We sell outdoor leisure goods, and our shops want a foldable camera quadcopter that walkers can carry in a jacket pocket or small pouch. We are a plastics moulder with hand assembly benches, and we buy in motors, cells and electronic modules.

1. Volume: 50,000 a year.
2. Folded, with everything attached, it fits a pouch 180 x 100 x 85 mm. It opens and folds by hand, without tools or loose parts.
3. Mass ready to fly: at most 400 g.
4. Hovering flight: about 25 minutes on a charge.
5. It records 4K video to a microSD card (15 x 11 x 1 mm). The pilot can turn the view from level to straight down, also while the drone stands on flat ground. Rotor vibration must not show in the picture.
6. Whatever unfolds stays open under full motor torque.
7. A drifting landing that catches one front foot, with 10 N from ahead or from the side at ground level, breaks nothing.
8. The battery comes out without tools and is charged separately. One button cuts all power, and a knock must not interrupt the supply.
9. The owner can change a propeller with a small screwdriver.
10. It holds position by satellite, and the pilot can see its lights from the front, above and below.
11. Use: outdoors in dry weather, up to 35 °C.
12. Works cost: at most 60 dollars, battery included.
13. Our moulds do not reliably fill anything thinner than 0.8 mm, except for a short edge.

# The design

**What the pouch and the mass ask for**

I aim for about 340 g, so the rotors carry 0.34 kg x 9.81 = 3.3 N in hover, or 0.83 N each. For control in wind I want twice that. A caught foot sees 10 N, three times the weight. I choose moulded plastic for these loads, with the stresses still to be worked out; the hard part is the 180 x 100 x 85 mm pouch.

**Two storeys of arms**

Four arms turn on vertical hinges. The front pair swings back and the rear pair forward, each through 118°. The front arms are 93.5 mm from hinge to motor and the rear ones 89.5 mm, so folded they overlap along most of the body.

If they lay side by side at one height, each flank would grow by at least one arm's width of 11 mm. The folded width would rise from 87 to 109 mm, over the limit. So I stack them. Rear arms start 21 mm above the ground and front arms 44.8 mm. The rear rotor's top is at 43.9 mm, just under the front arms. The front motors stand on long legs and the rear ones on short feet. Those legs swing through the place of an open rear arm, so the rear arms fold first.

A rigid propeller of 119 mm laid along a folded front arm would reach 60 mm behind its motor and make the package about 208 mm long. The blades therefore pivot 6.2 mm from the shaft. Rotation flings them out, and they are laid along the arms by hand for stowing.

**Lift and endurance**

Each rotor has a bought 1406 outrunner of 2,000 rpm per volt, directly driven. I estimate 55 W for hover at 11,000 rpm. Even if all of that reached the shafts, each would need 55 / 4 / 1,152 rad/s = 0.012 N m, against 0.014 rated and 0.022 peak. Twice the weight should take 3 to 4 A a motor, inside the controller's 5 A limit.

Three 1.6 Ah cells hold 11.1 V x 1.6 Ah = 17.8 Wh. With 15% kept in reserve that gives about 16 minutes, not 25. Spending the whole 400 g on cells would give some 28 Wh but raise the draw to about 70 W, for only 21 minutes. I keep the smaller pack for now, but it lasts 25 minutes only at 17.8 Wh x 0.85 / (25 / 60) h = 36 W, a third less than I expect and more than better blades alone can be trusted to save. Before release, larger, slower rotors and more cells have to be worked out together, at a cost in mass and pouch room. Slower rotors need motors of more torque and shake nearer the camera dampers' 76 Hz, so both have to be chosen anew.

**A hinge that holds against the motors without a button**

A release button on each arm would add parts and a second hand movement. Instead, a sprung acetal cam in the arm's root rides on two lobes of the cheek below. The spring gives at least 22 N at a stop. The flanks rise 1 mm in 20°, so the torque is 22 N x 2.9 mm = 0.06 N m before friction, nearly three times the motor's peak. With friction I expect about 0.12 N m to push an arm off its stop.

Spring force runs through a headed steel pin and its clip, so the plastic cheeks do not creep apart. At full thrust an arm loads its hinge with 1.7 N x 93.5 mm = 0.16 N m. Two journals some 11 mm apart take that as 14 N each.

**The view, and what shakes it**

A stabilised gimbal would level the horizon, but it needs further motors, drivers and sensors. The cost aim decides against it. One 2 g servo tilts the camera inside a yoke. Even if the 26 g centred 10 mm off the axis, it would need 0.003 N m; the servo is rated at 0.015.

The yoke hangs on four silicone bellows of 1.5 N/mm. 6 N/mm under 26 g gives about 76 Hz, while the rotors turn at 183 Hz in hover. About a fifth of the up-and-down shake passes. The camera hangs below and ahead of its bellows, so its rocking has to be worked out too. The flight board rides on four softer bellows.

The tilt axis is 25.5 mm above the feet and the bezel sweeps a radius of 23.0 mm, so 2.5 mm remains. I estimate that the drone's weight on its legs takes 1.5 mm of this.

**Plastics by duty**

At 50,000 a year, moulding puts hinge, cable channel and motor seat into one arm. Carbon tubes would need separate fittings at both ends and more handwork, which the cost aim speaks against.

- Body, deck, tail plate, arms and covers are PC-ABS, for toughness. Shells are about 1.2 mm thick with mostly 0.7° of draft.
- Top shell, nose, legs, feet and camera case are ABS.
- Light pieces are milky polycarbonate.
- Hubs and blades are glass-filled nylon. A blade keeps 0.8 mm of thickness until its last millimetre, then tapers to a 0.3 mm edge, which our moulds should fill.
- The battery case is flame-retardant PC-ABS, welded ultrasonically.

Arms and covers are handed and need eight moulds.

**Power, leads and cooling**

The pack hooks in at the tail and clicks in at both flanks. Ribs hold it at both ends and sides, so a knock should not load its plug. Six blades of 8 A, three for each pole, carry 24 A against 20.5 A with all motors at their limit. The button works transistors inside the pack.

Three motor leads and two light leads run in each arm, pass round the hinge barrel and end in one keyed plug. Their slack lies in a free bow inside the body. Coax runs to an antenna in each front leg. Air enters three rows of slots in the nose and leaves by louvres in the flanks and an opening in the floor behind the battery. The satellite antenna lies under the unpainted plastic crown.

**Building and opening it**

Arms are finished first, with motor, leads, cover and leg or foot. The camera goes into the lower body, then the nose and driver board. The rear arms come on the tail plate. Front arms are clipped on and all four plugged in before the deck closes over them. Flight board, radio modules and top shell follow, then propellers and battery.

One 1.7 x 6 mm screw serves 46 of the 84 places. Two screws release a propeller. To change an arm, the top shell and deck come off, and for a rear one the tail plate too.

**Check against the brief**

The model doesn't yet have the changes needed before release: it still has the smaller, faster rotors with their motors, three cells and present camera dampers, and it lacks the latch on the open front arms.

1. 50,000 a year: not shown. The body is moulded throughout, which suits it, but mould cycles and bench hours have to be worked out, with 84 x 50,000 = 4.2 million screws a year.
2. Pouch: met as drawn. Folded it is about 161 x 87 x 76 mm, over legs, blades and hubs, against 180 x 100 x 85. Folding by hand: met, as an arm yields to 0.12 N m / 93.5 mm = 1.3 N at its motor and nothing comes off.
3. Mass: met as drawn, 340.5 g against 400 g; the changes before release have to share the other 59.5 g.
4. 25 minutes: missed; about 16 is expected.
5. Video: the 4K module and card slot are there. Tilt covers 0 to 90° with about 1 mm left over flat ground, to be tested; grass will touch it. Vibration is to be tested, and the horizon is not levelled. The card is easiest to reach with the battery out.
6. Staying open: met by calculation for the arms, 0.06 against 0.022 N m. Rotation holds the blades out; how far they lag at full torque is still to be calculated.
7. Caught foot: missed from ahead, to be tested from the side. From ahead, the hinge gives way at one to two newtons and the arm swings back; past its midpoint, the leg can strike the rear propeller. Before release, the open front arms need a latch that holds 10 N x 87 mm = 0.87 N m, at the price of more parts and a second hand movement; leg, neck and hinge then have to be tested with the full 10 N from ahead. From the inner side, the hinge gives way at two to three newtons, but an open arm stands 62° from the nose and the push can only turn it straight out, by 90° - 62° = 28°, short of the midpoint at 118° / 2 = 59°. From the outer side, the arm bears on its stop with 10 N x 46 mm = 0.46 N m; the stresses there and in the neck's three webs must be calculated before the test.
8. Battery: met for removal and switching; the charger is not designed yet, and the knock is to be tested.
9. Propeller: met, two screws.
10. Position hold: to be tested. Lights: placed as asked, with two nose lamps, a top strip and a lens under each arm; their brightness in daylight is to be tested.
11. 35 °C: to be tested.
12. Cost: not costed; parts, moulds and bench hours have to be added up against the 60 dollars before release. The single tilt axis, direct drive, moulded arms and common screw serve it.
13. Thin sections: to be tested. The blades' trailing edge tapers to 0.3 mm, and a few short rims, such as the hinge cam's at about 0.7 mm, also go below 0.8 mm.

design.py (build123d, millimetres) builds the pieces and their assembly, and ends with product, the parts list, where each made piece names the folder of its shop programs. Its other words: bodies: what moves as one, the first standing still; joins: how the copies of a body hold; joints: a tree, each at 0 in the pose drawn; stops: copies that meet at the end of a range; followers: pushed along until they touch; springs: their two ends; cables: drawn only; order: each copy with the way it comes from, and how far; show: about six seconds of the product at work; yearly: how many are made in a year; spec: the ratings, loads, sizes and flows of such a product; turn: leaves its place by turning; drives: what moves each axis; tools: tool points with their payload; balances: it walks, flies, swims or balances. Part 1 of 3:

FILE: design.py
"""Folding camera quadcopter. Nose toward +x, left side toward +y, feet on z = 0."""
import math
from functools import cache

from build123d import *


WALL = 1.2  # shells
DRAFT, SHUT_OFF = 0.7, 3  # degrees: walls, and edges where the mould's halves close on each other
PILOT, CLEAR, WELL, BOSS, TOWER = 1.35, 2.0, 3.8, 3.8, 6.2  # for 1.7 thread-forming screws
SCREW_LENGTH, LONG_SCREW = 6, 8
LEAD_IN, SEAT_H, SEAT_PLAY = 0.3, 1, 0.12  # chamfer at a bore's mouth; depth and play of the seats that locate one moulding on another's bosses

# Arms: each is drawn with its hinge on the z axis and its underside on z = 0
ARM_W, ARM_H, ARM_SEAM, ARM_WALL = 11, 11, 5.5, 1.1
FOLD = 118
FRONT_HINGE, FRONT_ARM, FRONT_ANGLE = (33.5, 28, 44.8), 93.5, 180 - FOLD
REAR_HINGE, REAR_ARM, REAR_ANGLE = (-42.5, 28, 21), 89.5, FOLD
FRONT_SEAT, FRONT_POD_LOW, REAR_SEAT, REAR_POD_LOW = 4.7, 0.7, -4, -9.5  # motor seat and the pod's lower edge
POD_D, POD_RIM, ARM_SHORT = 21, 0.8, 10  # the arm ends ARM_SHORT before the motor's axis
GUSSET_FROM, GUSSET_TO = 60, 76
LENS_AT, LENS_L, LENS_H, LENS_PEGS, PEG_D, PEG_H = 45, 24, 2.2, 18, 1.8, 2.4
FRONT_END_SCREW = 78.5
NECK_FROM, NECK_WEB, NECK_BLEND = 69, 2.2, 2.5  # three webs tie a front pod to its arm
UNDER_SCREWS = (20, 66)  # the cover screws that go in from below
UNDER_SEAT, TOP_SEAT = 2.3, 9  # where the cover screws' heads bear
CAP_SCREW = 7.4  # leg and foot screws from the motor's axis
LEG_SHOULDER, LEG_OUT, LEG_TOE, LEG_IN, LEG_W, LEG_TOE_W, LEG_PEG = 38.5, 12.3, 7.2, 1.8, 10.4, 8.2, 8
PANEL_PEG_TIP = LEG_IN + 2  # room behind it for the gate's stub
FOOT_HEEL, FOOT_W = 7.3, 6

# Hinge, greased. The spring's 22 to 35 N pass through the headed pin and its clip, so that no cheek creeps under them. The cam's steep flanks hold an arm
# against either stop with 0.12 N m, five times the motor's peak torque, and its gables throw it back there from anywhere short of midway
PIN_D, PIN_HEAD_H, PIN_END, CLIP_Z, CLIP_D, CLIP_GROOVE, CLIP_T = 2.5, 1.2, -3, -1.5, 5, 2, 0.4
PIN_TIP, GROOVE_PLAY = 0.25, 0.1  # the groove is that of a JIS B 2805 E-clip, size 2
PAD_D, PAD_H, TRUNNION_D, TRUNNION_H, JOURNAL_PLAY = 6.3, 0.8, 4.8, 1.2, 0.1  # an arm turns on the lower cheek's pad, and its trunnion in the upper cheek
HEEL, HEEL_H = -0.5, 0.15  # the pin's head bears behind the axis, so the spring takes up the journals' play the same way as thrust does
BARREL_D, TROUGH_LOW, TROUGH_TOP, POCKET_H, KEY_W, KEY_R, CHEEK_GAP = 8.5, 3.6, 9.6, 9.8, 1.4, 2.5, 0.3
RAMP, BITE, GABLE_H, CAM_T, CAM_RIM = 20, 0.4, 0.3, 1.1, 1.4  # degrees a millimetre of rise on the flanks; how deep these engage at a stop
TIP_ROOM = 0.45  # under the lobes' tips at a stop: the cam sinks into it as it takes up its keys' play and as it wears, and still bears on its flanks
SPRING_D, SPRING_WIRE, SPRING_FREE, SPRING_COILS = 4.6, 0.7, 8, 3.5
CAM_FLATS, CAM_SLOT = 5.4, 2.8  # the flats keep the gate's stub off the pocket's wall, and the rim is open over them
STOP_REACH = 7.5  # from the hinge to the end of an open arm's stop
PIN_BORE, POCKET_D, FLANK_H, DETENT_LIFT = PIN_D + JOURNAL_PLAY, PAD_D + JOURNAL_PLAY, BITE + GABLE_H + TIP_ROOM, BITE + 2 * GABLE_H
CAM_Z, PIN_HEAD_Z = PAD_H + 2 * FLANK_H - BITE, ARM_H + TRUNNION_H + HEEL_H
SPRING_FITTED = POCKET_H - CAM_Z - CAM_T

# Motor, from its seat
BELL_D, BELL_LOW, BELL_SEAM, BELL_TOP, BELL_LID = 18.5, 3.2, 11.5, 16, 3
BASE_T, MOTOR_PCD, SHAFT_D = 2.8, 12, 2
STATOR_D, STATOR_H, STATOR_Z = 14, 6, 5

# Propeller, from the bell's top
PIVOT_R, HUB_H, ROOT_T, ROOT_PLAY, PLATE_T, LOBE_D, WAIST_D, POST_D, HEAD_SUNK = 6.2, 4.7, 3, 0.2, 3, 7.6, 9.6, 3.8, 1.4
BLADE_L, TONGUE_L = 53.5, 11.7
TRAILING_EDGE, TAIL_THICK, TAIL_TAPER = 0.3, 0.8, 1  # the section keeps the least thickness that fills until just before its thin trailing edge
# the aerofoil's control points from its round nose to that taper: share of the chord, of the camber and of the thickness
AEROFOIL = [(0, 0, 0), (0, 0, 0.4), (1 / 6, 2 / 3, 0.6), (1 / 2, 2, 0.52), (1, 0.3, 0)]
# along the blade; leading edge across and high; trailing edge across and high; thickness; camber
BLADE = [(2.5, 2.4, 0.1, -2.4, 0.2, 1.4, 0.1), (6.5, 4.8, 0.5, -4.6, -1.5, 1.4, 0.3), (10.5, 5.6, 0.8, -7.7, -3.7, 1.4, 0.5), (15, 5.8, 1, -8.7, -4.3, 1.4, 0.6),
         (24, 5.5, 1.3, -7.6, -3, 1.3, 0.6), (39, 5, 1.8, -5.8, -1.1, 1.2, 0.4), (BLADE_L + 1, 4.6, 2.1, -4.2, 0.3, 1.1, 0.3)]
BLADE_SPANS = (slice(0, 4), slice(3, 7))  # the root's widening, and the taper

# Fuselage: half outlines from tail to nose, as (x, y, corner radius)
RIM = [(-60, 16, 4), (5.5, 21.5, 10), (34.5, 34.6, 16), (78.3, 19.2, 8.5)]
NOSE_TIP = (81, 0, 60)
SHOULDER_Z = [66, 66.5, 59, 61, 59.5]  # where the upright wall ends, at each corner of RIM and at the tip
CREASE = [(-58.3, 13.3, 3), (4.5, 18.2, 20), (30, 25, 45), (66, 14.5, 5.5), (67.6, 0, 60)]
BULGE = [0.54, 0.54, 0.72, 1, 0.8]  # 0.5 is a flat bevel
CROWN, CROWN_R = [(-66, 69.5), (-40, 71.2), (-15, 72.7), (10, 73.8), (30, 73.9), (50, 72.3), (66, 69.3), (84, 64.3)], 110
FLOOR_Z, SEAM_Z, BAND_Z, TRAY_Z, BELLY_Z = 38.5, 56.1, 53, 47.8, 23
NOSE_X = 68.4
SEAM = [(-90, FLOOR_Z), (-29, FLOOR_Z), (-11, SEAM_Z), (42.5, SEAM_Z), (42.9, BAND_Z), (NOSE_X - 0.3, BAND_Z), (NOSE_X - 0.1, SEAM_Z), (120, SEAM_Z)]
HULL = [(-60.4, 16.4, 4), (5.5, 21.45, 0), (36.5, 21.45, 3), (44.5, 15, 3)]
BELLY, STEP_Z = [*HULL[:2], (28, 17.5, 0), (38.5, 17.3, 3)], 42.5  # under STEP_Z the hull draws in, to clear the folded rear blades
BAY = [(-58.8, 15, 2.5), (-34, 16.85, 0), (-29, 16.9, 0), (-17, 17.9, 0), (-12, 18.6, 0), (5.5, 19.5, 0), (27.9, 15.75, 0), (36.9, 15.65, 1.5)]  # for the battery
TRAY = [(38.1, 20, 0), (38.1, 25.5, 0), (41.6, 32.1, 0), (NOSE_X - 0.1, 22.7, 0)]
OUTRIGGER, OUTRIGGER_TOP = [(-54.6, 12, 0), (-31, 12, 0), (-33.5, 37.5, 1.6), (-51.5, 37.5, 1.6)], 44
TAIL_T, LEDGE_X = 4, -55.5
TAIL = [(-60.2, 16, 3), (-54.6, 23.4, 0), (-53, 26, 0), (-51.5, 37, 1.6), (-36, 37, 1.6), (-32, 21, 1.6), (-32, 16.6, 0), (LEDGE_X, 15.8, 0)]
STRIP_FROM, STRIP_TO, STRIP_W, STRIP_EAR = -41.5, 12, 5.4, 2.8
LAMP_Y, LAMP_Z, LAMP_D, LAMP_X, LAMP_LENS = 18.3, 55.3, 7.2, 81.6, 4.8
GRILLE_Z, GRILLE_W, GRILLE_SLOT = (50.2, 52.2, 54.2), 26.8, 1  # cooling air enters here, and leaves by the floor behind the battery
PANEL = [(-29, BELLY_Z - 1), (-25.5, 35.8), (-1, 36.2), (7.5, BELLY_Z - 1)]  # sunk panel round the battery's button
NOTCH = [(-20.5, BELLY_Z - 1), (-17.8, 34.8), (0.8, 34.8), (4.5, BELLY_Z - 1)]
VENT = [(6.3, 42), (13.3, 42), (19, 31.6), (12, 31.6)]

# Screw places and what they carry
SHELL_SCREWS = [(-46, 8, 61), (50.5, 22.4, 58.5)]  # x, y and the floor of the seat in the tower's top
TAIL_SCREWS, TAIL_POST = [(-35.6, 20.35), (-51.3, 20.6)], 4.1
DECK_SCREWS, DECK_T = [(-33.5, 12), (21, 17.6), (43.8, 26)], 1.5
DECK = [(-37, 15.9, 2), (6, 19.8, 0), (33, 31.9, 5), (46.4, 27.4, 1), (46.4, 14, 2), (53, 13.5, 2)]
NOSE_SCREW, SHELF_Z = (64, 3.1), 53.3
DRIVER_BOARD, DRIVER_AT, DRIVER_SCREWS = (67, 30.4, 1.2), (3.5, 0, 44), [(-26.8, 12), (33.8, 12)]
FLIGHT_BOARD, FLIGHT_X, FLIGHT_MOUNTS = (46, 30, 1.2), -7, [(-25.5, 10.5), (11.5, 10.5)]
MODULE_Z, GPS_X, GPS_SCREWS, WIFI_X, WIFI_SCREWS = 62, 31, [(-8.5, 12.2), (8.5, 12.2)], 55.5, [(-5.2, 10.5)]
DAMPER_D, DAMPER_NECK, DAMPER_BORE, DAMPER_LIP, DAMPER_SKIN = 7.4, 5.4, 3.6, 2, 0.45
YOKE_MOUNTS = [(50, 11), (64.4, 11)]
DECK_TOP = SEAM_Z + DECK_T
DECK_SEAT = DECK_TOP + LONG_SCREW - SCREW_LENGTH
FLIGHT_Z = DECK_TOP + DAMPER_LIP

# Camera: drawn about its tilt axis. The axis lies far enough forward and up that the bezel stays off the ground through the whole tilt, also with the drone's weight on its feet
TILT = (67.5, 0, 25.5)
CASE_BACK, CASE_FRONT, CASE_W, CASE_H, CASE_BEVEL = -17.5, 17.8, 30, 26, (1.8, 3)
TOP_SLOPE, BOTTOM_SLOPE = (5, 8.5), (2.5, 2.5)  # the back's bevels, long and high; the upper one passes under the yoke
BEZEL_T, WINDOW, WINDOW_R = 2.9, (26, 19, 1.2), 5.5
BEZEL_RIM = 0.6  # what the bezel's bevels leave of its face, over and under the window
WINDOW_GATE = 7  # from the window's middle, on its back; the bezel has a hole for the stub either way round
YOKE_IN, YOKE_OUT, YOKE_D, YOKE_NECK, YOKE_T = 16.8, 21, 23, (-13.5, 5), 1.5
YOKE_TOP = TRAY_Z - DAMPER_LIP - TILT[2]
CAP_D, CAP_T, JOURNAL_D, KEY_D, KEY_FLAT = 18, 3, 6.6, 7.8, 3.4
SPLINE_D, SPLINE_ROOT, SPLINE_TEETH, SPLINE_L = 3.9, 3.4, 15, 3.4  # micro servo spline A15T
SPLINE_SOCKET, SPLINE_MOUTH = SPLINE_L + 0.2, 0.7  # in the drive cap: deeper than the spline is long, behind a tapered mouth
CASE_SCREWS, CARD_SCREW, CARD_Z = [(-10.8, 10.9), (7.7, 10.9)], (9.7, 4.9), -6.4
SINK, SINK_X, SINK_FINS, CHIP_T = (9, 14, 4), 3, 6, 0.9  # on the video encoder, over the case's vents
SENSOR_X, SENSOR_SCREW_Y = 12.9, 8
SERVO_X, SERVO_Y, SERVO_T = (-12.4, 4.1), (-12.4, -7, 4.6), 8.2
BEZEL_FACE = CASE_FRONT + BEZEL_T
WINDOW_X = BEZEL_FACE - WINDOW[2] - 0.1  # the rim stands over the window, and guards it

# Battery but for its buttons
PACK, PACK_CHIN = [(-52, 15.55, 1.7), (33, 15.55, 1.7)], 5
PACK_WALL, LID_WALL, PACK_LOW, PACK_SEAM, PACK_TOP, HOOK_Z = 1, 1.1, 12.3, 18.3, 37.1, 20.9
DIRECTOR_W, DIRECTOR_H, FLASH_TRAP = 0.6, 0.35, 1.1  # the ridge that melts in welding, and the bevel inside the rim that its melt fills
HUMP, HUMP_LOW = [(-22.5, 10.8, 3), (26.5, 10.8, 3)], 8
CELL, CELL_X, TAB_Y, TAB_L = (72, 28, 6.8), -13.6, 11.4, 2.8  # the cells have 0.3 at each side, and 2.3 overhead to swell into
BOARD_PAD, SWELLING_PAD, STOP_PAD = (26, 16, 1.4), (40, 16, 3), (19, 8, 1.2)
CELL_STOP_X = 24  # the wall that holds the cells in a crash, between their tabs
CATCH_X, CATCH_IN, CATCH_OUT, BARB_X, BARB = (-17, 0.5), 16.6, 17.9, (-9, -2), 0.8
BUTTON_Z, BUTTON_OUT = (25, 33.5), 20.6
PACK_BOARD, PACK_BOARD_AT, PACK_PEGS = (40, 18, 0.8), (0, 0, PACK_LOW), [(-17.7, 6.7), (-2, -6.7)]
POWER_X, POWER_D, GAUGE_X, GAUGE_Y = -15.5, 6, -10, (-3.6, -1.2, 1.2, 3.6)
SWITCH_TRAVEL, BUTTON_PLAY, BOARD_FOAM_X = 0.25, 0.25, -8  # the foam presses the board on its posts, behind the switch
PLUG_X, PLUG_W, PLUG_PINS, SOCKET_LOW = 28.2, 16.4, [2.5 * (k - 2.5) for k in range(6)], 29

# Where the leads meet the boards
ESC_X, ESC_Y, ARM_SOCKET_AT = (8.8, -7.4), 7.6, 5.9  # the bridges of a front and of a rear speed controller, and from these to its socket's middle
ARM_SOCKET, ARM_WAYS, ARM_PITCH = (5.7, 11.9, 1.8), 5, 1.7  # Hirose DF65: three phases, with the two light leads between them
LINK_X, LAMP_OUT_X, GPS_PLUG, VIDEO_PLUG, SERVO_PLUG = -27.3, 34, (13, 0), (4.8, -8.3), (4.8, 8.3)
SOCKET_T, SOCKET_H, PLUG_H = 2.9, 4.25, 5.4  # JST SH, 1.0 pitch
LIGHT_IN = (-11.7, 1.3)
PACK_LAND_X, CELL_LAND_Y, OUT_LAND_Y, TAP_LAND_Y = 17.6, 6.45, 2.15, 4.7


def tan(degrees):
    return math.tan(math.radians(degrees))


def polar(r, degrees):
    return Vector(r * math.cos(math.radians(degrees)), r * math.sin(math.radians(degrees)))


def whole(half):
    """A half outline and its mirror image."""
    return [*half, *((x, -y, *rest) for x, y, *rest in reversed(half) if y)]


def pairs(places):
    return [(x, side * y, *rest) for x, y, *rest in places for side in (1, -1)]


def row(ways, middle=0, pitch=1):
    return [middle + ((ways - 1) / 2 - k) * pitch for k in range(ways)]


def both(*solids):
    return [*solids, *(s.mirror(Plane.XZ) for s in solids)]


def corners(points):
    """For each corner of an outline: its point, its radius and the two ways along its sides."""
    flat = [Vector(p[0], p[1]) for p in points]
    return [(p, q[2] if len(q) > 2 else 0, (flat[k - 1] - p).normalized(), (flat[(k + 1) % len(flat)] - p).normalized()) for k, (p, q) in enumerate(zip(flat, points))]


def inset(points, by):
    """The outline that lies `by` inside another."""
    hand = math.copysign(1, sum(a[0] * b[1] - a[1] * b[0] for a, b in zip(points, [*points[1:], points[0]])))
    out = []
    for p, r, back, on in corners(points):
        n0, n1 = Vector(back.Y, -back.X) * hand, Vector(-on.Y, on.X) * hand
        q = p + (n0 + n1) * (by / (1 + n0.dot(n1)))
        out.append((q.X, q.Y, r and max(r - math.copysign(1, on.dot(n0)) * by, 0.5)))
    return out


def outline(points):
    """A face on z = 0 from corners (x, y) or (x, y, radius)."""
    arcs = []
    for p, r, back, on in corners(points):
        half = math.radians(back.get_angle(on)) / 2
        arcs.append((p + back * (r / math.tan(half)), p + (back + on).normalized() * (r / math.sin(half) - r), p + on * (r / math.tan(half))) if r else (p, None, p))
    edges = []
    for (a, mid, b), after in zip(arcs, [*arcs[1:], arcs[0]]):
        edges += [Edge.make_three_point_arc(a, mid, b)] if mid else []
        edges += [Edge.make_line(b, after[0])] if (after[0] - b).length > 1e-6 else []
    return Face(Wire(edges))


def oblong(x0, x1, y0, y1, r=0):
    return [(x0, y0, r), (x1, y0, r), (x1, y1, r), (x0, y1, r)]


def drafted(shape, z0, z1, angle=DRAFT):
    """An outline or face, true at z0, drawn to z1 and narrowing by the angle."""
    face = shape if isinstance(shape, Face) else outline(shape)
    solid = Solid.extrude(face.moved(Pos(0, 0, z0)), (0, 0, z1 - z0))
    sides = [f for f in solid.faces() if abs(f.normal_at().Z) < 0.5]
    return solid.draft(sides, Plane((0, 0, z0), z_dir=(0, 0, z1 - z0)), angle) if angle else solid


def post(x, y, d, z0, z1, angle=DRAFT):
    """A round boss or core, d across at z0 and narrowing toward z1."""
    at, high = Plane((x, y, z0), x_dir=(1, 0, 0), z_dir=(0, 0, z1 - z0)), abs(z1 - z0)
    return Solid.make_cone(d / 2, d / 2 - high * tan(angle), high, at) if angle else Solid.make_cylinder(d / 2, high, at)


def bore(x, y, d, z0, z1):
    return post(x, y, d, z0, z1, 0)


def pilot(x, y, z0, z1):
    """The cored hole for a thread-forming screw that enters at z0."""
    return post(x, y, PILOT + 0.1, z0, z1)


def lead_in(x, y, d, z, way, size=LEAD_IN):
    """The chamfer at the mouth of a bore that runs up (way 1) or down (-1) from z."""
    return post(x, y, d + 2 * size + 0.2, z - way * 0.1, z + way * (size + 0.1), 45)


def boss_seat(x, y, d, floor, mouth, long=0):
    """Locates a boss, d across at its tip. Of two seats, one is longer along y."""
    r, way = (d + SEAT_PLAY) / 2, math.copysign(1, mouth - floor)
    plan = oblong(x - r, x + r, y - r - long, y + r + long, r) if long else Face(Wire.make_circle(r, Plane((x, y, 0))))
    return drafted(plan, floor, mouth + way * 0.1, -DRAFT).fuse(drafted(plan, mouth - way * LEAD_IN, mouth + way * 0.1, -30))


def slab(x0, x1, y0, y1, z0, z1):
    return Solid.make_box(abs(x1 - x0), abs(y1 - y0), abs(z1 - z0), Plane((min(x0, x1), min(y0, y1), min(z0, z1))))


def rib(a, b, thick, z0, z1):
    a, b = Vector(*a), Vector(*b)
    side = (b - a).normalized().cross(Vector(0, 0, thick / 2))
    return drafted([(p.X, p.Y) for p in (a + side, b + side, b - side, a - side)], z0, z1, 0.55)


def crosswise(solid):
    """A solid that was drawn on x and z, along y."""
    return solid.rotate(Axis.X, -90).mirror(Plane.XY)


def lengthwise(solid):
    """A solid that was drawn on y and z, along x."""
    return solid.moved(Plane.YZ.location)


def across(points, y0, y1, angle=0):
    return crosswise(drafted(points, y0, y1, angle))


def along(points, x0, x1, angle=0):
    return lengthwise(drafted(points, x0, x1, angle))


def level(part, z):
    """The flat faces of a part that lie at height z."""
    return part.faces().filter_by(Plane.XY).filter_by_position(Axis.Z, z - 0.001, z + 0.001)


def rim_at(part, z):
    return [edge for face in level(part, z) for edge in face.outer_wire().edges()]


def handed(part, mirrored):
    return mirror(part, Plane.XZ) if mirrored else part


# ---------------------------------------------------------------- fuselage

def crown_z(x, y=0):
    curve = Edge.make_spline([(a, 0, b) for a, b in CROWN], parameters=[a for a, _ in CROWN])
    return curve.intersect(Plane.YZ.offset(x))[0].Z - y * y / (2 * CROWN_R)


@cache
def crown(under=0):
    """All that lies below the arched top, or so far under it."""
    drop = 40 ** 2 / (2 * CROWN_R)
    curve = Edge.make_spline([(a, 0, b - under) for a, b in CROWN], parameters=[a for a, _ in CROWN])
    sections = []
    for top in (curve @ (k / 8) for k in range(9)):
        left, right = top + Vector(0, 40, -drop), top + Vector(0, -40, -drop)
        sections.append(Wire([Edge.make_three_point_arc(left, top, right), *Wire.make_polygon([right, (top.X, -40, 20), (top.X, 40, 20), left], close=False).edges()]))
    return Solid.make_loft(sections)


def ring(points, trims):
    """A closed line through corners in space, each rounded from so far along its sides."""
    ends = [(p + (points[k - 1] - p) * a, p, p + (points[(k + 1) % len(points)] - p) * b) for k, (p, (a, b)) in enumerate(zip(points, trims))]
    return Wire([edge for corner, after in zip(ends, [*ends[1:], ends[0]]) for edge in (Edge.make_bezier(*corner), Edge.make_line(corner[2], after[0]))])


def trims_of(points):
    """The share of its two sides that each corner's radius takes."""
    found = corners(points)
    reach = [r / tan(back.get_angle(on) / 2) for _, r, back, on in found]
    return [(t / (found[k - 1][0] - c[0]).length, t / (found[(k + 1) % len(found)][0] - c[0]).length) for k, (c, t) in enumerate(zip(found, reach))]


@cache
def skin(under=0):
    """The top shell's outer form, or the form so far inside it: upright wall, swelling bevel and arched top."""
    rim, crease = inset(whole([*RIM, NOSE_TIP]), 1.1 * under), inset(whole(CREASE), 0.62 * under)
    heights, bulges = SHOULDER_Z + SHOULDER_Z[-2::-1], BULGE + BULGE[-2::-1]
    low_trims, top_trims = trims_of(rim), trims_of(crease)
    foot = [Vector(x, y, 34) for x, y, _ in inset(rim, -16 * tan(DRAFT))]
    shoulder = [Vector(*inset(rim, (z - 50) * tan(DRAFT))[k][:2], z - 0.4 * under) for k, z in enumerate(heights)]
    edge = [Vector(q[0], q[1], crown_z(*p[:2]) - 0.95 * under) for p, q in zip(whole(CREASE), crease)]

    def course(t):
        points = []
        for a, c, bulge in zip(shoulder, edge, bulges):
            b = Vector(c.X + (a.X - c.X) * bulge, c.Y + (a.Y - c.Y) * bulge, a.Z + (c.Z - a.Z) * (0.27 + bulge * 0.45))
            points.append(a * (1 - t) ** 2 + b * (2 * t * (1 - t)) + c * t ** 2)
        share = min(t, 1)
        return points, [(a + (c - a) * share, b + (d - b) * share) for (a, b), (c, d) in zip(low_trims, top_trims)]

    base, wires, (last, trims) = ring(foot, low_trims), [ring(*course(t)) for t in (0, 0.6, 1.2)], course(1.2)
    lid = ring([Vector(p.X, p.Y, 80) for p in last], trims)
    bands = [Shell.make_loft([base, wires[0]], ruled=True), Shell.make_loft(wires), Shell.make_loft([wires[-1], lid], ruled=True)]
    form = Solid(Shell([Face(base), Face(lid), *(face for band in bands for face in band.faces())])).fix()
    return (form & crown(under)).solid()


def under_seam():
    return across([*SEAM, (120, -40), (-90, -40)], -80, 80)


def lamp_room():
    return lengthwise(bore(LAMP_Y, LAMP_Z, LAMP_D + 0.5, NOSE_X - 0.1, 110))


def strip_shape(more):
    return oblong(STRIP_FROM - more, STRIP_TO + more, -STRIP_W / 2 - more, STRIP_W / 2 + more, STRIP_W / 2 + more)


def stakes():
    """The two pegs that hold the light strip: place, and the height of the strip's underside there."""
    return [(x, crown_z(x) - WALL - 1.2) for x in (STRIP_FROM - STRIP_EAR, STRIP_TO + STRIP_EAR)]


def outrigger_cap(under=0):
    cap = drafted(inset(OUTRIGGER, under), FLOOR_Z - 2, OUTRIGGER_TOP - under)
    return cap if under else cap.fillet(0.7, rim_at(cap, OUTRIGGER_TOP))


def shell_bosses():
    return [(post(x, y, BOSS + 0.3, 76, z) & crown(WALL * 0.75) & skin(WALL * 0.75)).solid() - pilot(x, y, z - 0.1, z + SCREW_LENGTH + (2.4 if x < 0 else 1.3)) for x, y, z in pairs(SHELL_SCREWS)]


def make_top_shell(staked=True):
    with BuildPart() as shell:
        add(skin())
        add(both(outrigger_cap()))
        add([skin(WALL), *both(outrigger_cap(WALL))], mode=Mode.SUBTRACT)
        add(under_seam(), mode=Mode.SUBTRACT)
        add(both(lamp_room()), mode=Mode.SUBTRACT)
        add(drafted(strip_shape(0.1), 66, 78, 0), mode=Mode.SUBTRACT)
        add(shell_bosses())
        for x, z in stakes():
            add(bore(x, 0, 1.6, z + 1.8, z if staked else z - 1.5))
            if staked:
                add(bore(x, 0, 2.8, z, z - 0.5))
    return shell.part


def make_light_strip():
    with BuildPart() as strip:
        add(drafted(oblong(STRIP_FROM - STRIP_EAR - 2.2, STRIP_TO + STRIP_EAR + 2.2, -4, 4, 2), 60, 78, 0))  # flange
        add(crown(WALL + 0.02), mode=Mode.INTERSECT)
        add(drafted(strip_shape(0), 60, 78, 0) & crown(0))
        add(crown(WALL + 1.1), mode=Mode.SUBTRACT)
        for x, z in stakes():
            add(bore(x, 0, 3.4, z, z + 0.6))
            add(bore(x, 0, 1.8, z - 1, z + 3), mode=Mode.SUBTRACT)
    return strip.part


def lobes(middle, floor, way):
    """Two opposite lobes of a face cam, up (way 1) or down (-1) from its floor: steep helical flanks, and a shallow gable between them."""
    knee = (FOLD / 2 - RAMP * BITE) / 2

    def section(high, half):
        return Wire.make_polygon([polar(r, middle + side * half) + Vector(0, 0, floor + way * high) for r, side in ((0.8, -1), (8, -1), (8, 0), (8, 1), (0.8, 1))])

    lobe = Solid.make_loft([section(-0.1, knee + RAMP * (FLANK_H + 0.1)), section(FLANK_H, knee), section(FLANK_H + GABLE_H, 1)], ruled=True)
    return [lobe, lobe.rotate(Axis.Z, 180)]


def detent_pad(hinge, midway):
    """The journal and the fixed face cam on a lower cheek."""
    cam = bore(0, 0, PAD_D + 2, -CHEEK_GAP - 0.5, PAD_H).fuse(*lobes(midway, PAD_H, 1))
    return (cam & bore(0, 0, PAD_D, -2, 3)).solid().moved(Pos(*hinge))


def pin_seat(hinge):
    x, y, z = hinge
    return bore(x, y, PIN_BORE, z + CLIP_Z - 0.1, z + 3)


def clip_room(hinge, dx, dy):
    """The way under a lower cheek along which the pin's clip slides on."""
    (x, y, z), r = hinge, CLIP_D / 2 + 0.2
    return drafted(oblong(x - r + dx, x + r, y - r + dy, y + r, r - 0.1), z + CLIP_Z, z - 5, -DRAFT)


def upper_bearing(hinge):
    """An upper cheek's bore, for the arm's trunnion and the pin's head."""
    (x, y, z), d = hinge, TRUNNION_D + JOURNAL_PLAY
    return [lead_in(x, y, d, z + ARM_H + CHEEK_GAP, 1), bore(x, y, d, z + ARM_H, z + ARM_H + 6)]


def body_rooms(under=WALL):
    """What is open from above in the lower body: the room for the boards, the nose tray and the two outriggers."""
    tray = inset(whole(TRAY), under)
    tray = [(NOSE_X + 5 if x > 60 else x + 0.45, y - math.copysign(2.4, y) if x > 60 else y) for x, y, _ in tray]
    tub = drafted(inset(OUTRIGGER, under), FLOOR_Z + 1, REAR_HINGE[2] + ARM_H + 0.3 + under) - drafted(inset(whole(HULL), 0.1), 30, FLOOR_Z + 2)
    return [drafted(inset(whole(HULL), under + 0.05), SEAM_Z + 1, STEP_Z + under + 0.15), drafted(inset(whole(BELLY), under + 0.15), SEAM_Z + 1, FLOOR_Z - (WALL - under)), drafted(tray, SEAM_Z + 1, TRAY_Z + under),
            slab(37, 41, -19, 19, TRAY_Z + under, SEAM_Z + 1), slab(38, 43, -35, 35, BAND_Z, SEAM_Z + 1), *both(tub)]


def hinge_mouth():
    """The opening over a front cheek, for the arm's root and its leads."""
    x, y, z = FRONT_HINGE
    a, b = (Vector(x, y) + polar(ARM_W / 2 + 0.1, FRONT_ANGLE - 90) + polar(s, FRONT_ANGLE) for s in (2.6, 12))  # the open arm's stop
    return drafted([(x - 6.6, 17), (x + 5, 17), (x + 5, y - 4), (a.X, a.Y), (b.X, b.Y), (x - 6.6, b.Y)], SEAM_Z + 1, z - CHEEK_GAP)


def rear_stop(root, tip, inner):
    """Half of an open rear arm's stop: one hangs from the outrigger and one stands on the tail plate.."""
    face = [Vector(*REAR_HINGE[:2]) + polar(ARM_W / 2 - abs(tip - root) * tan(DRAFT) + 0.015, REAR_ANGLE + 90) + polar(s, REAR_ANGLE) for s in (2, STOP_REACH)]
    return drafted([*((p.X, p.Y) for p in face), (-52, 31.6), (-52.8, inner), (-49.6, inner), (-48.6, 25.2)], root, tip)


def stop_gusset():
    """Ties the open front arm's stop to its cheek and to the hull."""
    web = drafted([(36.5, 17.5), (36.5, 31.6), (41, 31.6), (43.4, 30.8), (41.4, 26), (41, 16.5)], TRAY_Z + 0.5, STEP_Z)
    outer = along([(29.2, STEP_Z - 1), (31.2, TRAY_Z + 0.1), (31.2, TRAY_Z + 1), (35, TRAY_Z + 1), (35, STEP_Z - 1)], 30, 50)
    return web - outer - across([(39, STEP_Z - 0.5), (44, STEP_Z + 3), (44, STEP_Z - 0.5)], 15, 40)  # clears the folded rear hub


def flank_plane(depth):
    """The sunk floor of the side panels."""
    return drafted(inset(whole(BELLY), depth), SEAM_Z, 15)


def louvres():
    """Three slanted slots in the vent's panel."""
    lean = (VENT[3][0] - VENT[0][0]) / (VENT[0][1] - VENT[3][1])
    return [[(VENT[0][0] + lean * (VENT[0][1] - z) + dx, z) for dx, z in ((1, top), (6, top), (6, top - 1.6), (1, top - 1.6))] for top in (41, 36.9, 33.7)]


def flank_cuts():
    """What the side slides form: the panel round the battery's button, the vent's panel and its slots."""
    return [across(PANEL, 15, 60) - flank_plane(0.25), across(VENT, 15, 60) - flank_plane(0.3), *(across(slot, 16.5, 60) for slot in louvres())]


def body_windows():
    """Openings in the floor over the battery and behind it, in the outriggers and in the nose tray."""
    low, high = FLOOR_Z - 2, FLOOR_Z + 1
    return [slab(PLUG_X - 3.6, PLUG_X + 3.6, -PLUG_W / 2 - 0.4, PLUG_W / 2 + 0.4, low, high), *both(slab(BARB_X[0] - 1, BARB_X[1] + 3, CATCH_IN - 1.2, CATCH_OUT + 0.1, low, high)),
            drafted(oblong(-56.4, -52.3, -9, 9, 1), low, high, 0),
            *both(drafted(oblong(-48.3, -37.9, 18.6, 23, 0.8), 34, 31.5, 0)), drafted(oblong(60.2, 67.2, 15.9, 19.7, 0.8), TRAY_Z + 2, TRAY_Z - 1, 0),
            *(bore(x, y, DAMPER_NECK, TRAY_Z - 1, TRAY_Z + 2) for x, y in pairs(YOKE_MOUNTS))]


def pack_stops():
    """Ribs in the bay that hold the battery fore and aft and at both sides, so that no knock reaches its plug."""
    roof, tail, nose = FLOOR_Z - WALL + 0.3, PACK[0][0] - 0.1, PACK[1][0]
    front = rib((nose - 1, 10), (BAY[-1][0] + 0.5, 10), 1.8, roof, 30) - across([(nose, roof + 0.1), (nose + 1.3, 29), (nose - 2, 29), (nose - 2, roof + 0.1)], 0, 20)
    flank = [(PACK[0][1] + 0.05 - (z - PACK_SEAM) * tan(0.55), z) for z in (27, roof)]
    sides = [along([*flank, (16.2, roof), (16.2, 24)], x - 0.9, x + 0.9) for x in (tail + 4, nose - 4)]
    return both(front, *sides, rib((BAY[0][0] - 0.5, 11.5), (tail, 11.5), 1.8, roof, 27))


def shell_lips():
    """Stand inside the top shell's wall at the tail and the outriggers, and keep the seam flush."""
    inner, tub = OUTRIGGER[2][1] - WALL, REAR_HINGE[2] + ARM_H + CHEEK_GAP + WALL
    tabs = [rib((x, inner - 1.8), (x, inner + out), 1.6, z0, z1) for x in (-47.5, -37.5) for out, z0, z1 in ((0.4, tub - 0.3, FLOOR_Z), (-0.12, tub - 0.3, FLOOR_Z + 1.5))]
    return [rib((RIM[0][0] + 2.05, -11), (RIM[0][0] + 2.05, 11), 1.5, FLOOR_Z - 0.3, FLOOR_Z + 1.5), *both(*tabs)]


def floor_at(x):
    return TRAY_Z + WALL if x > 42 else FLOOR_Z


def spigot(place, screws):
    """How far a boss stands into the piece that it locates."""
    return SEAT_H if (place[0], abs(place[1])) == screws else 0


def tower_well(x, y, top):
    return post(x, y, WELL, top - WALL, floor_at(x) - WALL - 0.1, -DRAFT)


def make_lower_body():
    fx, fy, fz = FRONT_HINGE
    rx, ry, rz = REAR_HINGE
    tub_z, cheek_z, tail_z = rz + ARM_H + 0.3, fz - CHEEK_GAP, rz - CHEEK_GAP
    with BuildPart() as body:
        add([drafted(whole(HULL), SEAM_Z, STEP_Z), drafted(whole(BELLY), SEAM_Z, tail_z)])
        add(across([(-31.5, 10), (-30, BELLY_Z), (30, BELLY_Z), (40, 29), (40, 10)], -40, 40), mode=Mode.SUBTRACT)
        add(drafted(whole(TRAY), BAND_Z, TRAY_Z))
        add(both(drafted(OUTRIGGER, FLOOR_Z, tub_z)))
        add(both(drafted([(fx - 6.2, 16.6), (fx + 4.7, 16.6), (fx + 4.7, fy + 5.4, 5), (fx - 5.4, fy + 5.4, 5)], cheek_z, STEP_Z - 0.7, 2), stop_gusset()))  # front cheeks
        add(both(drafted(oblong(13.6, 15.4, 20.6, fy - ARM_W / 2 + 0.06), SEAM_Z, 47)))  # stops for the folded front arms
        add(both(rear_stop(tub_z + 0.5, rz + ARM_SEAM + 0.15, 21)))
        tail_posts = [(x, y, tail_z - spigot((x, y), TAIL_SCREWS[0])) for x, y in pairs(TAIL_SCREWS)]
        for x, y, z in tail_posts:
            add([post(x, y, TAIL_POST + 2 * (tub_z + 0.5 - z) * tan(DRAFT), tub_z + 0.5, z), rib((x, y), (x, math.copysign(16.6, y)), 2.2, tub_z + 0.5, tail_z)])
        add(under_seam(), mode=Mode.INTERSECT)
        add(body_rooms(), mode=Mode.SUBTRACT)
        add(drafted(whole(BAY), tail_z - 1, FLOOR_Z - WALL, 0.55), mode=Mode.SUBTRACT)
        add(both(hinge_mouth(), across(NOTCH, 17, 30)), mode=Mode.SUBTRACT)
        add(both(*flank_cuts()), mode=Mode.SUBTRACT)
        # hinge seats, bosses and towers
        add(both(detent_pad(FRONT_HINGE, FRONT_ANGLE + FOLD / 2), post(rx, ry, TRUNNION_D + 2.8, tub_z + 1, rz + PIN_HEAD_Z + PIN_HEAD_H)))
        add(both(pin_seat(FRONT_HINGE), clip_room(FRONT_HINGE, -5, 0), *upper_bearing(REAR_HINGE)), mode=Mode.SUBTRACT)
        bosses = [*((x, y, SEAM_Z + spigot((x, y), DECK_SCREWS[1])) for x, y in pairs(DECK_SCREWS)), *((x, y, DRIVER_AT[2]) for x, y in pairs(DRIVER_SCREWS)), *((x, y, SHELF_Z) for x, y in pairs([NOSE_SCREW]))]
        outside = slab(15, 27, -30, 30, 30, STEP_Z + 0.5) - flank_plane(0.5)
        add([post(x, y, BOSS + 2 * (z - floor_at(x)) * tan(DRAFT), floor_at(x) - 0.3, z) - outside for x, y, z in bosses])
        add(both(rib((40, 26.4), DECK_SCREWS[2], 2, TRAY_Z + 0.5, BAND_Z), rib((39.1, 19.6), DECK_SCREWS[2], 1.4, TRAY_Z + 0.5, BAND_Z - 0.3)))  # brace the front arms' stops
        add(both(rib(DECK_SCREWS[1], (DECK_SCREWS[1][0], 20.7), 2.4, STEP_Z + 0.6, SEAM_Z - 2)))
        add([post(x, y, TOWER + 2 * (z - floor_at(x)) * tan(DRAFT), floor_at(x) - 0.3, z + SEAT_H) for x, y, z in pairs(SHELL_SCREWS)])
        add([*pack_stops(), *shell_lips()])
        add([pilot(x, y, z + 0.1, z - SCREW_LENGTH) for x, y, z in bosses], mode=Mode.SUBTRACT)
        add([pilot(x, y, z - 0.1, z + SCREW_LENGTH) for x, y, z in tail_posts], mode=Mode.SUBTRACT)
        for x, y, z in pairs(SHELL_SCREWS):
            add([tower_well(x, y, z), bore(x, y, CLEAR, z + 1, z - 2), boss_seat(x, y, BOSS, z, z + SEAT_H)], mode=Mode.SUBTRACT)
        add(body_windows(), mode=Mode.SUBTRACT)
    return body.part


def tail_wells():
    """For the heads of the tail plate's screws."""
    return [bore(x, y, WELL - 0.2, 0, REAR_HINGE[2] - CHEEK_GAP - spigot((x, y), TAIL_SCREWS[0]) - WALL) for x, y in pairs(TAIL_SCREWS)]


def make_tail_plate():
    """Both lower cheeks of the rear hinges, and the ledge for the battery's hook."""
    x, y, z = REAR_HINGE
    top = z - CHEEK_GAP
    low = top - TAIL_T
    with BuildPart() as plate:
        add(drafted(whole(TAIL), top, low, 3))
        add(drafted(inset(whole(TAIL), WALL), top + 0.1, low + WALL, 3), mode=Mode.SUBTRACT)
        add(both(drafted(oblong(x - 3.7, x + 3.7, y - 3.7 - CLIP_D, y + 3.7, 3.6), low + 1, top), detent_pad(REAR_HINGE, REAR_ANGLE - FOLD / 2), rear_stop(low + 1, z + ARM_SEAM - 0.15, 23.3)))
        add(both(*(rib((x, y), end, 1.2, low + 1, top) for end in ((x, 36.2), (-51.6, y), (-34.7, y), (x, 17.2), *TAIL_SCREWS))))
        add([*(post(a, b, TOWER, low + 1, top) for a, b in pairs(TAIL_SCREWS)), *both(rib((x, y + 1), (-51, y + 0.6), 6.4, low + 1, top))])  # the wide rib ties the stop to the pin
        add(both(pin_seat(REAR_HINGE), clip_room(REAR_HINGE, 0, -CLIP_D), post(-49.8, y - 0.4, 2.4, low - 0.1, top - 1.6)), mode=Mode.SUBTRACT)
        add([*tail_wells(), *(bore(a, b, CLEAR, low, top + 1) for a, b in pairs(TAIL_SCREWS))], mode=Mode.SUBTRACT)
        add([boss_seat(a, b, TAIL_POST, top - SEAT_H, top, 0.15 * (b < 0)) for a, b in pairs(TAIL_SCREWS[:1])], mode=Mode.SUBTRACT)
    return plate.part


def deck_seats():
    return [boss_seat(x, y, BOSS, SEAM_Z + SEAT_H, SEAM_Z, 0.15 * (y < 0)) for x, y in pairs(DECK_SCREWS[1:2])]


def make_deck():
    """Upper cheeks of the front hinges, and the carrier of the flight board and the modules."""
    x, y, z = FRONT_HINGE
    posts = [*((GPS_X + a, b) for a, b in pairs(GPS_SCREWS)), *((WIFI_X + a, b) for a, b in pairs(WIFI_SCREWS))]
    with BuildPart() as deck:
        add(drafted(whole(DECK), SEAM_Z, DECK_TOP, 2))
        add([drafted(oblong(*window, 2), SEAM_Z - 1, DECK_TOP + 1, 0) for window in ((-34, 6, -5.5, 5.5), (12, 36, -5.5, 5.5), (42.5, 50.5, -7.5, 7.5))], mode=Mode.SUBTRACT)
        add(both(post(x, y, TRUNNION_D + 2.2, DECK_TOP - 0.5, DECK_SEAT)))
        add([post(a, b, TOWER if spigot((a, b), DECK_SCREWS[1]) else 4.3, DECK_TOP - 0.5, DECK_SEAT) for a, b in pairs(DECK_SCREWS)])
        rear, front = DECK_SCREWS[1:]  # the ribs carry the hinge's loads to these two screws
        add(both(*(rib(a, b, thick, DECK_TOP - 0.5, DECK_SEAT) for a, b, thick in (((x, y), rear, 2.2), ((x, y), front, 3.6), (rear, (front[0], 19), 1.6), ((front[0], 18.2), front, 2), ((x, y), (x, 18.4), 2)))))
        add([post(a, b, BOSS + 0.1, DECK_TOP - 0.5, MODULE_Z) for a, b in posts])
        add([post(a, b, DAMPER_BORE + 0.05, DECK_TOP - 0.5, FLIGHT_Z + WALL + DAMPER_LIP) for a, b in pairs(FLIGHT_MOUNTS)])
        add([pilot(a, b, MODULE_Z + 1, SEAM_Z - 0.1) for a, b in [*posts, *pairs(FLIGHT_MOUNTS)]], mode=Mode.SUBTRACT)
        add([post(a, b, CLEAR + 0.1, DECK_SEAT + 0.1, SEAM_Z - 1) for a, b in pairs(DECK_SCREWS)], mode=Mode.SUBTRACT)
        add([*both(*upper_bearing(FRONT_HINGE)), *deck_seats()], mode=Mode.SUBTRACT)
    return deck.part


def nose_band(under, low):
    """The nose's outline from low upward, its underside drafted along x."""
    band = drafted(inset(whole([*RIM, NOSE_TIP]), under), low - 1, SEAM_Z + 2, 0)
    return (band & across([(NOSE_X - under, low), (90, low + 0.25), (90, SEAM_Z - 0.25 + under), (NOSE_X - under, SEAM_Z + under)], -40, 40)).solid()


def nose_core():
    """All that lies behind the middle of the nose's wall."""
    return drafted(inset(whole([*RIM, NOSE_TIP]), 0.8), TRAY_Z + 0.8, 90, 0)


def led_well():
    return lengthwise(post(LAMP_Y, LAMP_Z, 4.4, NOSE_X - 1, LAMP_X - 7.2))


def make_nose():
    with BuildPart() as nose:
        add(nose_band(0, TRAY_Z))
        chamfer([e for e in nose.faces().sort_by(Axis.Z)[0].edges() if e.center().X > NOSE_X + 0.1], 0.7)
        add([slab(74, 90, -GRILLE_W / 2, GRILLE_W / 2, z - GRILLE_SLOT / 2, z + GRILLE_SLOT / 2) - nose_band(0.4, TRAY_Z) for z in GRILLE_Z], mode=Mode.SUBTRACT)
        add([slab(74, 90, y0, y1, z - GRILLE_SLOT / 2, z + GRILLE_SLOT / 2) for z in GRILLE_Z for y0, y1 in ((-GRILLE_W / 2, -6.6), (-4.3, 4.3), (6.6, GRILLE_W / 2)) if z < SHELF_Z or y0 + y1], mode=Mode.SUBTRACT)
        add(nose_band(WALL + 0.2, TRAY_Z + WALL), mode=Mode.SUBTRACT)
        add(both(lengthwise(post(LAMP_Y, LAMP_Z, LAMP_D + 0.3, NOSE_X, LAMP_X)) - nose_core(), (lengthwise(post(LAMP_Y, LAMP_Z, LAMP_D - 0.05, LAMP_X, NOSE_X)) & nose_core()).solid()))
        fillet(rim_at_x(nose.part, LAMP_X), 0.4)
        add(both(lengthwise(bore(LAMP_Y, LAMP_Z, LAMP_LENS + 0.1, LAMP_X + 1, LAMP_X - 2.6)), lengthwise(bore(LAMP_Y, LAMP_Z, 3.1, LAMP_X, NOSE_X)),
                 lengthwise(post(LAMP_Y, LAMP_Z, 4.2, LAMP_X - 2.6, LAMP_X - 5.4, 12)), led_well()), mode=Mode.SUBTRACT)
        add(along(oblong(-6.2, 6.2, SHELF_Z, SHELF_Z + WALL), NOSE_SCREW[0] - 2.2, 79.2, -0.55))  # shelf
        add(both(along(oblong(4.7, 5.9, TRAY_Z + 0.9, SHELF_Z + 0.5), NOSE_X, 79.2, -0.55)))  # its webs
        add([bore(x, y, CLEAR, SHELF_Z - 1, SHELF_Z + 3) for x, y in pairs([NOSE_SCREW])], mode=Mode.SUBTRACT)
    return nose.part


def rim_at_x(part, x):
    return [edge for face in part.faces().filter_by(Plane.YZ).filter_by_position(Axis.X, x - 0.001, x + 0.001) for edge in face.outer_wire().edges()]


def make_lamp_lens():
    with BuildPart() as lens:
        with BuildSketch(Plane.XZ):
            with BuildLine():
                Polyline((LAMP_LENS / 2, 1.7), (LAMP_LENS / 2, 0.3), (LAMP_LENS / 2 - 0.3, 0), (0, 0), (0, 2.3))
                RadiusArc((0, 2.3), (LAMP_LENS / 2, 1.7), 5.1)
            make_face()
        revolve(axis=Axis.Z)
    return lens.part


# ---------------------------------------------------------------- arms, legs and hinges
# An arm's leads leave its root on the +y side; so drawn, a front arm is the left one and a rear arm the right one.

def arm_sizes(front):
    """Length, motor seat and the pod's lower edge."""
    return (FRONT_ARM, FRONT_SEAT, FRONT_POD_LOW) if front else (REAR_ARM, REAR_SEAT, REAR_POD_LOW)


def beam(to, under=0):
    r = ARM_W / 2 - under
    return [(-r, -r, r), (to, -r), (to, r), (-r, r, r)]


def keel(front, above=0):
    """All that lies over the arm's underside, or so far above it: level, but for the lens's step and the rear arm's gusset."""
    a, b = LENS_AT - LENS_L / 2 - above, LENS_AT + LENS_L / 2 + above
    line = [(-10, above), (a - 0.1, above), (a, LENS_H + above), (b, LENS_H + above), (b + 0.1, above)]
    line += [(120, above)] if front else [(GUSSET_FROM + above / 3, above), (GUSSET_TO + above / 3, REAR_POD_LOW + above), (120, REAR_POD_LOW + above)]
    return across([*line, (120, 20), (-10, 20)], -20, 20)


def trough(z0, z1, past=1):
    """The way for the leads round the root."""
    return drafted([(4.4, 0), (4.4, 8), (-8, 8), (-8, -past), (0, -past)], z0, z1, SHUT_OFF)


def over_pod(front):
    length, seat, _ = arm_sizes(front)
    end, rim = length - ARM_SHORT, seat + POD_RIM
    return across([(end + (ARM_SEAM - rim) * tan(SHUT_OFF), rim), (150, rim), (150, 40), (end - (40 - ARM_SEAM) * tan(SHUT_OFF), 40)], -60, 60)


def channel(front, under=ARM_WALL):
    """The room in an arm that is open from above."""
    length, seat, _ = arm_sizes(front)
    half = ARM_W / 2 - under
    room = (drafted(oblong(3, length - POD_D / 2 - 0.1, -half, half), ARM_SEAM + 0.1, -12) & keel(front, under)).solid()
    ways = [drafted(oblong(length - 13, length - 7, -3.9, 3.9), ARM_SEAM + 0.1, seat)]
    return [room, *ways, *([drafted(oblong(length - 13, length - 7.3, NECK_WEB / 2 + 0.1, 2.9), ARM_SEAM, 1.7)] if front else [])]


def cap_screws(front):
    return [(0, CAP_SCREW), (0, -CAP_SCREW)] if front else [(CAP_SCREW, 0), (-CAP_SCREW, 0)]


def motor_screws():
    return [tuple(polar(MOTOR_PCD / 2, 45 + 90 * k))[:2] for k in range(4)]


def side_lines(u, z0, z1):
    return [slab(u - 0.3, u + 0.3, side * (ARM_W / 2 - 0.28), side * ARM_W, z0, z1) for side in (1, -1)]


def cam_pocket():
    """The room for cam and spring. The cam slides on two pointed keys, whose upper ends grip the spring."""
    low, w = CAM_Z - TIP_ROOM + 0.1, KEY_W / 2
    key = across([(LEAD_IN - w, low), (w - LEAD_IN, low), (w, low + 0.4), (w + 0.08, ARM_H), (-w - 0.08, ARM_H), (-w, low + 0.4)], 0, 5)
    key &= along([(KEY_R, low), (KEY_R - 0.06, POCKET_H - 1.3), (SPRING_D / 2 + 0.01, POCKET_H - SPRING_WIRE), (SPRING_D / 2 - 0.01, ARM_H), (5, ARM_H), (5, low)], -2, 2)
    room = post(0, 0, POCKET_D + 0.02, -0.1, POCKET_H, 0.55).fuse(lead_in(0, 0, POCKET_D, 0, 1))
    return room.rotate(Axis.Z, 90) - both(key.solid())


def trunnion():
    """Turns in the upper cheek, with the heel that the pin's head bears on."""
    top = ARM_H + TRUNNION_H
    stub = bore(0, 0, TRUNNION_D, ARM_H - 0.1, top + HEEL_H) - slab(HEEL, 5, -5, 5, top, top + 1)
    return stub - [lead_in(0, 0, PIN_BORE, top, -1, 0.15), bore(0, 0, PIN_BORE, 0, top + 1)]

def pod_plan():
    """A front pod, blended into its arm."""
    with BuildSketch() as plan:
        with Locations((FRONT_ARM, 0)):
            Circle(POD_D / 2)
            Rectangle(POD_D - 6, ARM_W, align=(Align.MAX, Align.CENTER))
        fillet(plan.vertices().filter_by_position(Axis.X, FRONT_ARM - POD_D / 2, FRONT_ARM - 1), NECK_BLEND)
    return plan.face()


def neck_webs():
    """Carry a landing's load from the leg's pod into a front arm."""
    wall, web, ring, floor = ARM_W / 2 - ARM_WALL + 0.1, ARM_W / 2 - NECK_WEB, FRONT_ARM - POD_D / 2 + 0.6, ARM_WALL - 0.3
    side = drafted([(NECK_FROM, wall), (FRONT_END_SCREW, web), (ring, web), (ring, wall + 0.3), (NECK_FROM, wall + 0.3)], floor, FRONT_SEAT)
    return [*both(side), rib((FRONT_END_SCREW, 0), (ring, 0), NECK_WEB, floor, FRONT_SEAT)]


def spar():
    """Runs from a front arm's root to its neck and bridges the lens's notch, on the side that the leads leave free; it stands inside the cover's wall."""
    a, b, wall, floor, top = STOP_REACH + 3.5, FRONT_END_SCREW - 3, ARM_WALL - ARM_W / 2, ARM_WALL - 0.3, ARM_H - ARM_WALL - 0.4
    flank = across([(a - 1, 0), (b + 1, 0), (b + 1, FRONT_SEAT), (b - 8, top + 0.5), (a + 8, top + 0.5), (a + 1, ARM_SEAM), (a - 1, ARM_SEAM)], -9, 0)
    web = (rib((a, wall + 0.75), (b, wall + 0.75), 1.35, floor, top) & flank).solid()
    ties = [rib((u, -2.4), (u, wall + 0.6), 2.6, floor, UNDER_SEAT + ARM_WALL + SEAT_H) for u in UNDER_SCREWS]
    return [*((solid & keel(True, 0.5)).solid() for solid in (web, rib((a, wall), (b, wall), 0.8, floor, ARM_SEAM))), *ties]


def root_webs(z0, z1):
    """Carry the stop's push from the arm's wall to its root."""
    return [rib((STOP_REACH - 0.8, -5), (STOP_REACH - 0.8, 2.6), 1.7, z0, z1), rib((3.6, 1.8), (STOP_REACH - 0.8, 1.8), 1.5, z0, z1), rib((2.5, -4.05), (STOP_REACH + 4, -4.05), 1.6, z0, z1)]


def screw_well(u):
    return post(u, 0, WELL - 0.3, UNDER_SEAT, -9, -DRAFT)


def lens_window():
    return drafted(oblong(LENS_AT - 6.6, LENS_AT + 6.6, -2.2, 2.2, 0.8), LENS_H + 2, LENS_H - 0.5, 0)


@cache
def make_arm(front, mirrored=False):
    length, seat, low = arm_sizes(front)
    rim, cheek = seat + POD_RIM, UNDER_SEAT + ARM_WALL + SEAT_H
    with BuildPart() as arm:
        add(drafted(beam(length - 5), ARM_SEAM, -12))
        add(keel(front), mode=Mode.INTERSECT)
        add([over_pod(front), bore(length, 0, POD_D + 0.2, low, low - 2)], mode=Mode.SUBTRACT)
        add(drafted(pod_plan(), rim, low) if front else post(length, 0, POD_D, rim, low))
        add(bore(length, 0, POD_D - 2, seat, rim + 1), mode=Mode.SUBTRACT)
        add(side_lines(65.4 if front else 13.5, -1, ARM_SEAM + 1), mode=Mode.SUBTRACT)
        # inside
        add([*channel(front), trough(ARM_SEAM + 1, TROUGH_LOW)], mode=Mode.SUBTRACT)
        barrel = post(0, 0, BARREL_D + 0.1, ARM_WALL - 0.3, ARM_H)
        add([barrel.chamfer(LEAD_IN, None, rim_at(barrel, ARM_H)), trunnion(), *root_webs(ARM_WALL - 0.3, ARM_SEAM), rib((2.5, 3.4), (STOP_REACH + 1, 3.4), 2.6, ARM_WALL - 0.3, TROUGH_LOW)])
        add([cam_pocket(), bore(0, 0, PIN_BORE, 0, ARM_H), lens_window()], mode=Mode.SUBTRACT)
        add([bore(LENS_AT + side * LENS_PEGS / 2, 0, PEG_D + 0.1, 0, ARM_SEAM) for side in (1, -1)], mode=Mode.SUBTRACT)
        for u in UNDER_SCREWS:
            add((post(u, 0, 5.6, UNDER_SEAT + ARM_WALL, -8, -DRAFT) & keel(front, 0.5)).solid())
            add(both(along([(BOSS / 2, 1), (2.95, 1), (2.92, cheek), (BOSS / 2 + LEAD_IN, cheek), (BOSS / 2 + 0.02, cheek - 0.5)], u - 1, u + 1)))  # locate the cover's boss
            add([screw_well(u), bore(u, 0, CLEAR, 0, ARM_SEAM)], mode=Mode.SUBTRACT)
        if front:
            add([post(FRONT_END_SCREW, 0, BOSS + 0.1, ARM_WALL - 0.3, TOP_SEAT - ARM_WALL), *neck_webs(), *spar()])
            add(bore(FRONT_END_SCREW, 0, PILOT, ARM_H, TOP_SEAT - SCREW_LENGTH - 1), mode=Mode.SUBTRACT)
        bosses = [post(length + x, y, BOSS + 0.6, seat, low - 1) for x, y in cap_screws(front)]
        bosses += [rib((length - POD_D / 2, -0.3), (length - 2, -0.3), 1.6, seat, low + 1.15)] if front else []
        add(post(length, 0, POD_D - 2.5, low - 0.1, seat - WALL) - bosses, mode=Mode.SUBTRACT)
        if front:
            add([post(length + x, y, BOSS + 0.6, seat - 0.3, rim) for x, y in cap_screws(front)])
        add([bore(length + x, y, PILOT, low - 1, low + SCREW_LENGTH) for x, y in cap_screws(front)], mode=Mode.SUBTRACT)
        add([bore(length, 0, 5, low, rim), *(bore(length + x, y, 2.3, seat - 2, rim) for x, y in motor_screws())], mode=Mode.SUBTRACT)
    return handed(arm.part, mirrored)


def cover_trough(front):
    """A rear arm's leads rise into the outrigger, so that its cover is open over them."""
    return trough(ARM_SEAM - 1, TROUGH_TOP) if front else trough(ARM_SEAM - 1, ARM_H + 0.1, 2.6)


def barrel_room():
    """The cover is located on the arm's barrel, which passes through it."""
    return post(0, 0, BARREL_D + SEAT_PLAY, ARM_SEAM - 0.1, ARM_H + 0.1)


@cache
def make_arm_cover(front, mirrored=False):
    length, seat, _ = arm_sizes(front)
    end, half, roof = length - ARM_SHORT - 0.2, ARM_W / 2 - ARM_WALL, ARM_H - ARM_WALL
    sunk = [(6, -7), (8.6, -2.7), (60.5, -2.7), (64.4, -7)] if front else [(13.5, 7), (17, 2.7), (64, 2.7), (75, -7), (90, -7), (90, 7)]
    with BuildPart() as cover:
        add(drafted(beam(end), ARM_SEAM, ARM_H))
        chamfer(rim_at(cover.part, ARM_H), 0.45)
        add(drafted(oblong(6, 16.3, 4.6, 5.85) if front else oblong(59.5, 73.5, -5.85, -4.6), ARM_SEAM, ARM_H - 0.2))
        add([drafted(sunk, ARM_H - 0.25, ARM_H + 1, 0), *side_lines(65.4 if front else 13.5, 0, ARM_H + 1)], mode=Mode.SUBTRACT)
        # inside
        add([drafted(oblong(3, end - ARM_WALL, -half, half), ARM_SEAM - 0.1, roof - 0.1), cover_trough(front)], mode=Mode.SUBTRACT)
        add(root_webs(roof + 0.3, ARM_SEAM))
        add(barrel_room(), mode=Mode.SUBTRACT)
        if front:
            add(drafted(oblong(end - 2, end + 1, -3.9, 3.9), ARM_SEAM - 1, seat + BELL_LOW), mode=Mode.SUBTRACT)
            add(post(FRONT_END_SCREW, 0, 5.7, roof + 0.3, TOP_SEAT - ARM_WALL))
            add([bore(FRONT_END_SCREW, 0, WELL - 0.3, TOP_SEAT, ARM_H + 1), bore(FRONT_END_SCREW, 0, CLEAR, ARM_SEAM, ARM_H)], mode=Mode.SUBTRACT)
        else:
            add(drafted(oblong(end - ARM_WALL, end, -3.7, 3.7), ARM_SEAM, seat + BELL_LOW, 0.55))  # closes the channel's end
        for u in UNDER_SCREWS:
            add(post(u, 0, BOSS + 0.1, roof + 0.3, UNDER_SEAT + ARM_WALL))
            add(bore(u, 0, PILOT, 0, UNDER_SEAT + SCREW_LENGTH + 1), mode=Mode.SUBTRACT)
        add([post(LENS_AT + side * 4, 0, 2.2, roof + 0.3, LENS_H + ARM_WALL + 0.8) for side in (1, -1)])  # hold the light board down
    return handed(cover.part, mirrored)


def make_arm_lens():
    with BuildPart() as lens:
        add(drafted(oblong(-LENS_L / 2 + 0.1, LENS_L / 2 - 0.1, -ARM_W / 2, ARM_W / 2, 0.5), LENS_H, 0, 2))
        fillet(rim_at(lens.part, 0), 0.4)
        with Locations(*((side * LENS_PEGS / 2, 0, LENS_H) for side in (1, -1))):
            Cylinder(PEG_D / 2, PEG_H, align=(Align.CENTER, Align.CENTER, Align.MIN))
        chamfer(rim_at(lens.part, LENS_H + PEG_H), 0.3)
    return lens.part


def leg_face(z):
    """How far the leg's outer face lies from the motor's axis at height z."""
    return LEG_TOE + (LEG_OUT - LEG_TOE) * z / LEG_SHOULDER


def leg_panel_shape(more):
    return [(side * (half + more), z, 1 + more) for side, half, z in ((-1, 2.3, 3 - more), (1, 2.3, 3 - more), (1, 3.1, 35.5 + more), (-1, 3.1, 35.5 + more))]


def behind_leg_face(depth):
    return across([(-5, -1), (leg_face(-1) - depth, -1), (leg_face(40) - depth, 40), (-5, 40)], -9, 9)


def leg_pocket():
    """What the slide forms: the panel's rebate, the antenna's room and the peg's hole."""
    rebate = along(leg_panel_shape(0.1), 0, 30) - behind_leg_face(1.05)
    room = along(leg_panel_shape(-0.35), 16, LEG_IN + 1.4, 0.55) - lengthwise(post(0, LEG_PEG, 6, 0, LEG_IN + 3.9, 1))
    return [rebate, room, lengthwise(bore(0, LEG_PEG, PEG_D + 0.3, LEG_IN + 1.4, 20))]


def leg_shaft():
    return drafted(oblong(LEG_IN + 1.2, 8, -3, 3, 0.6), 47, 34)
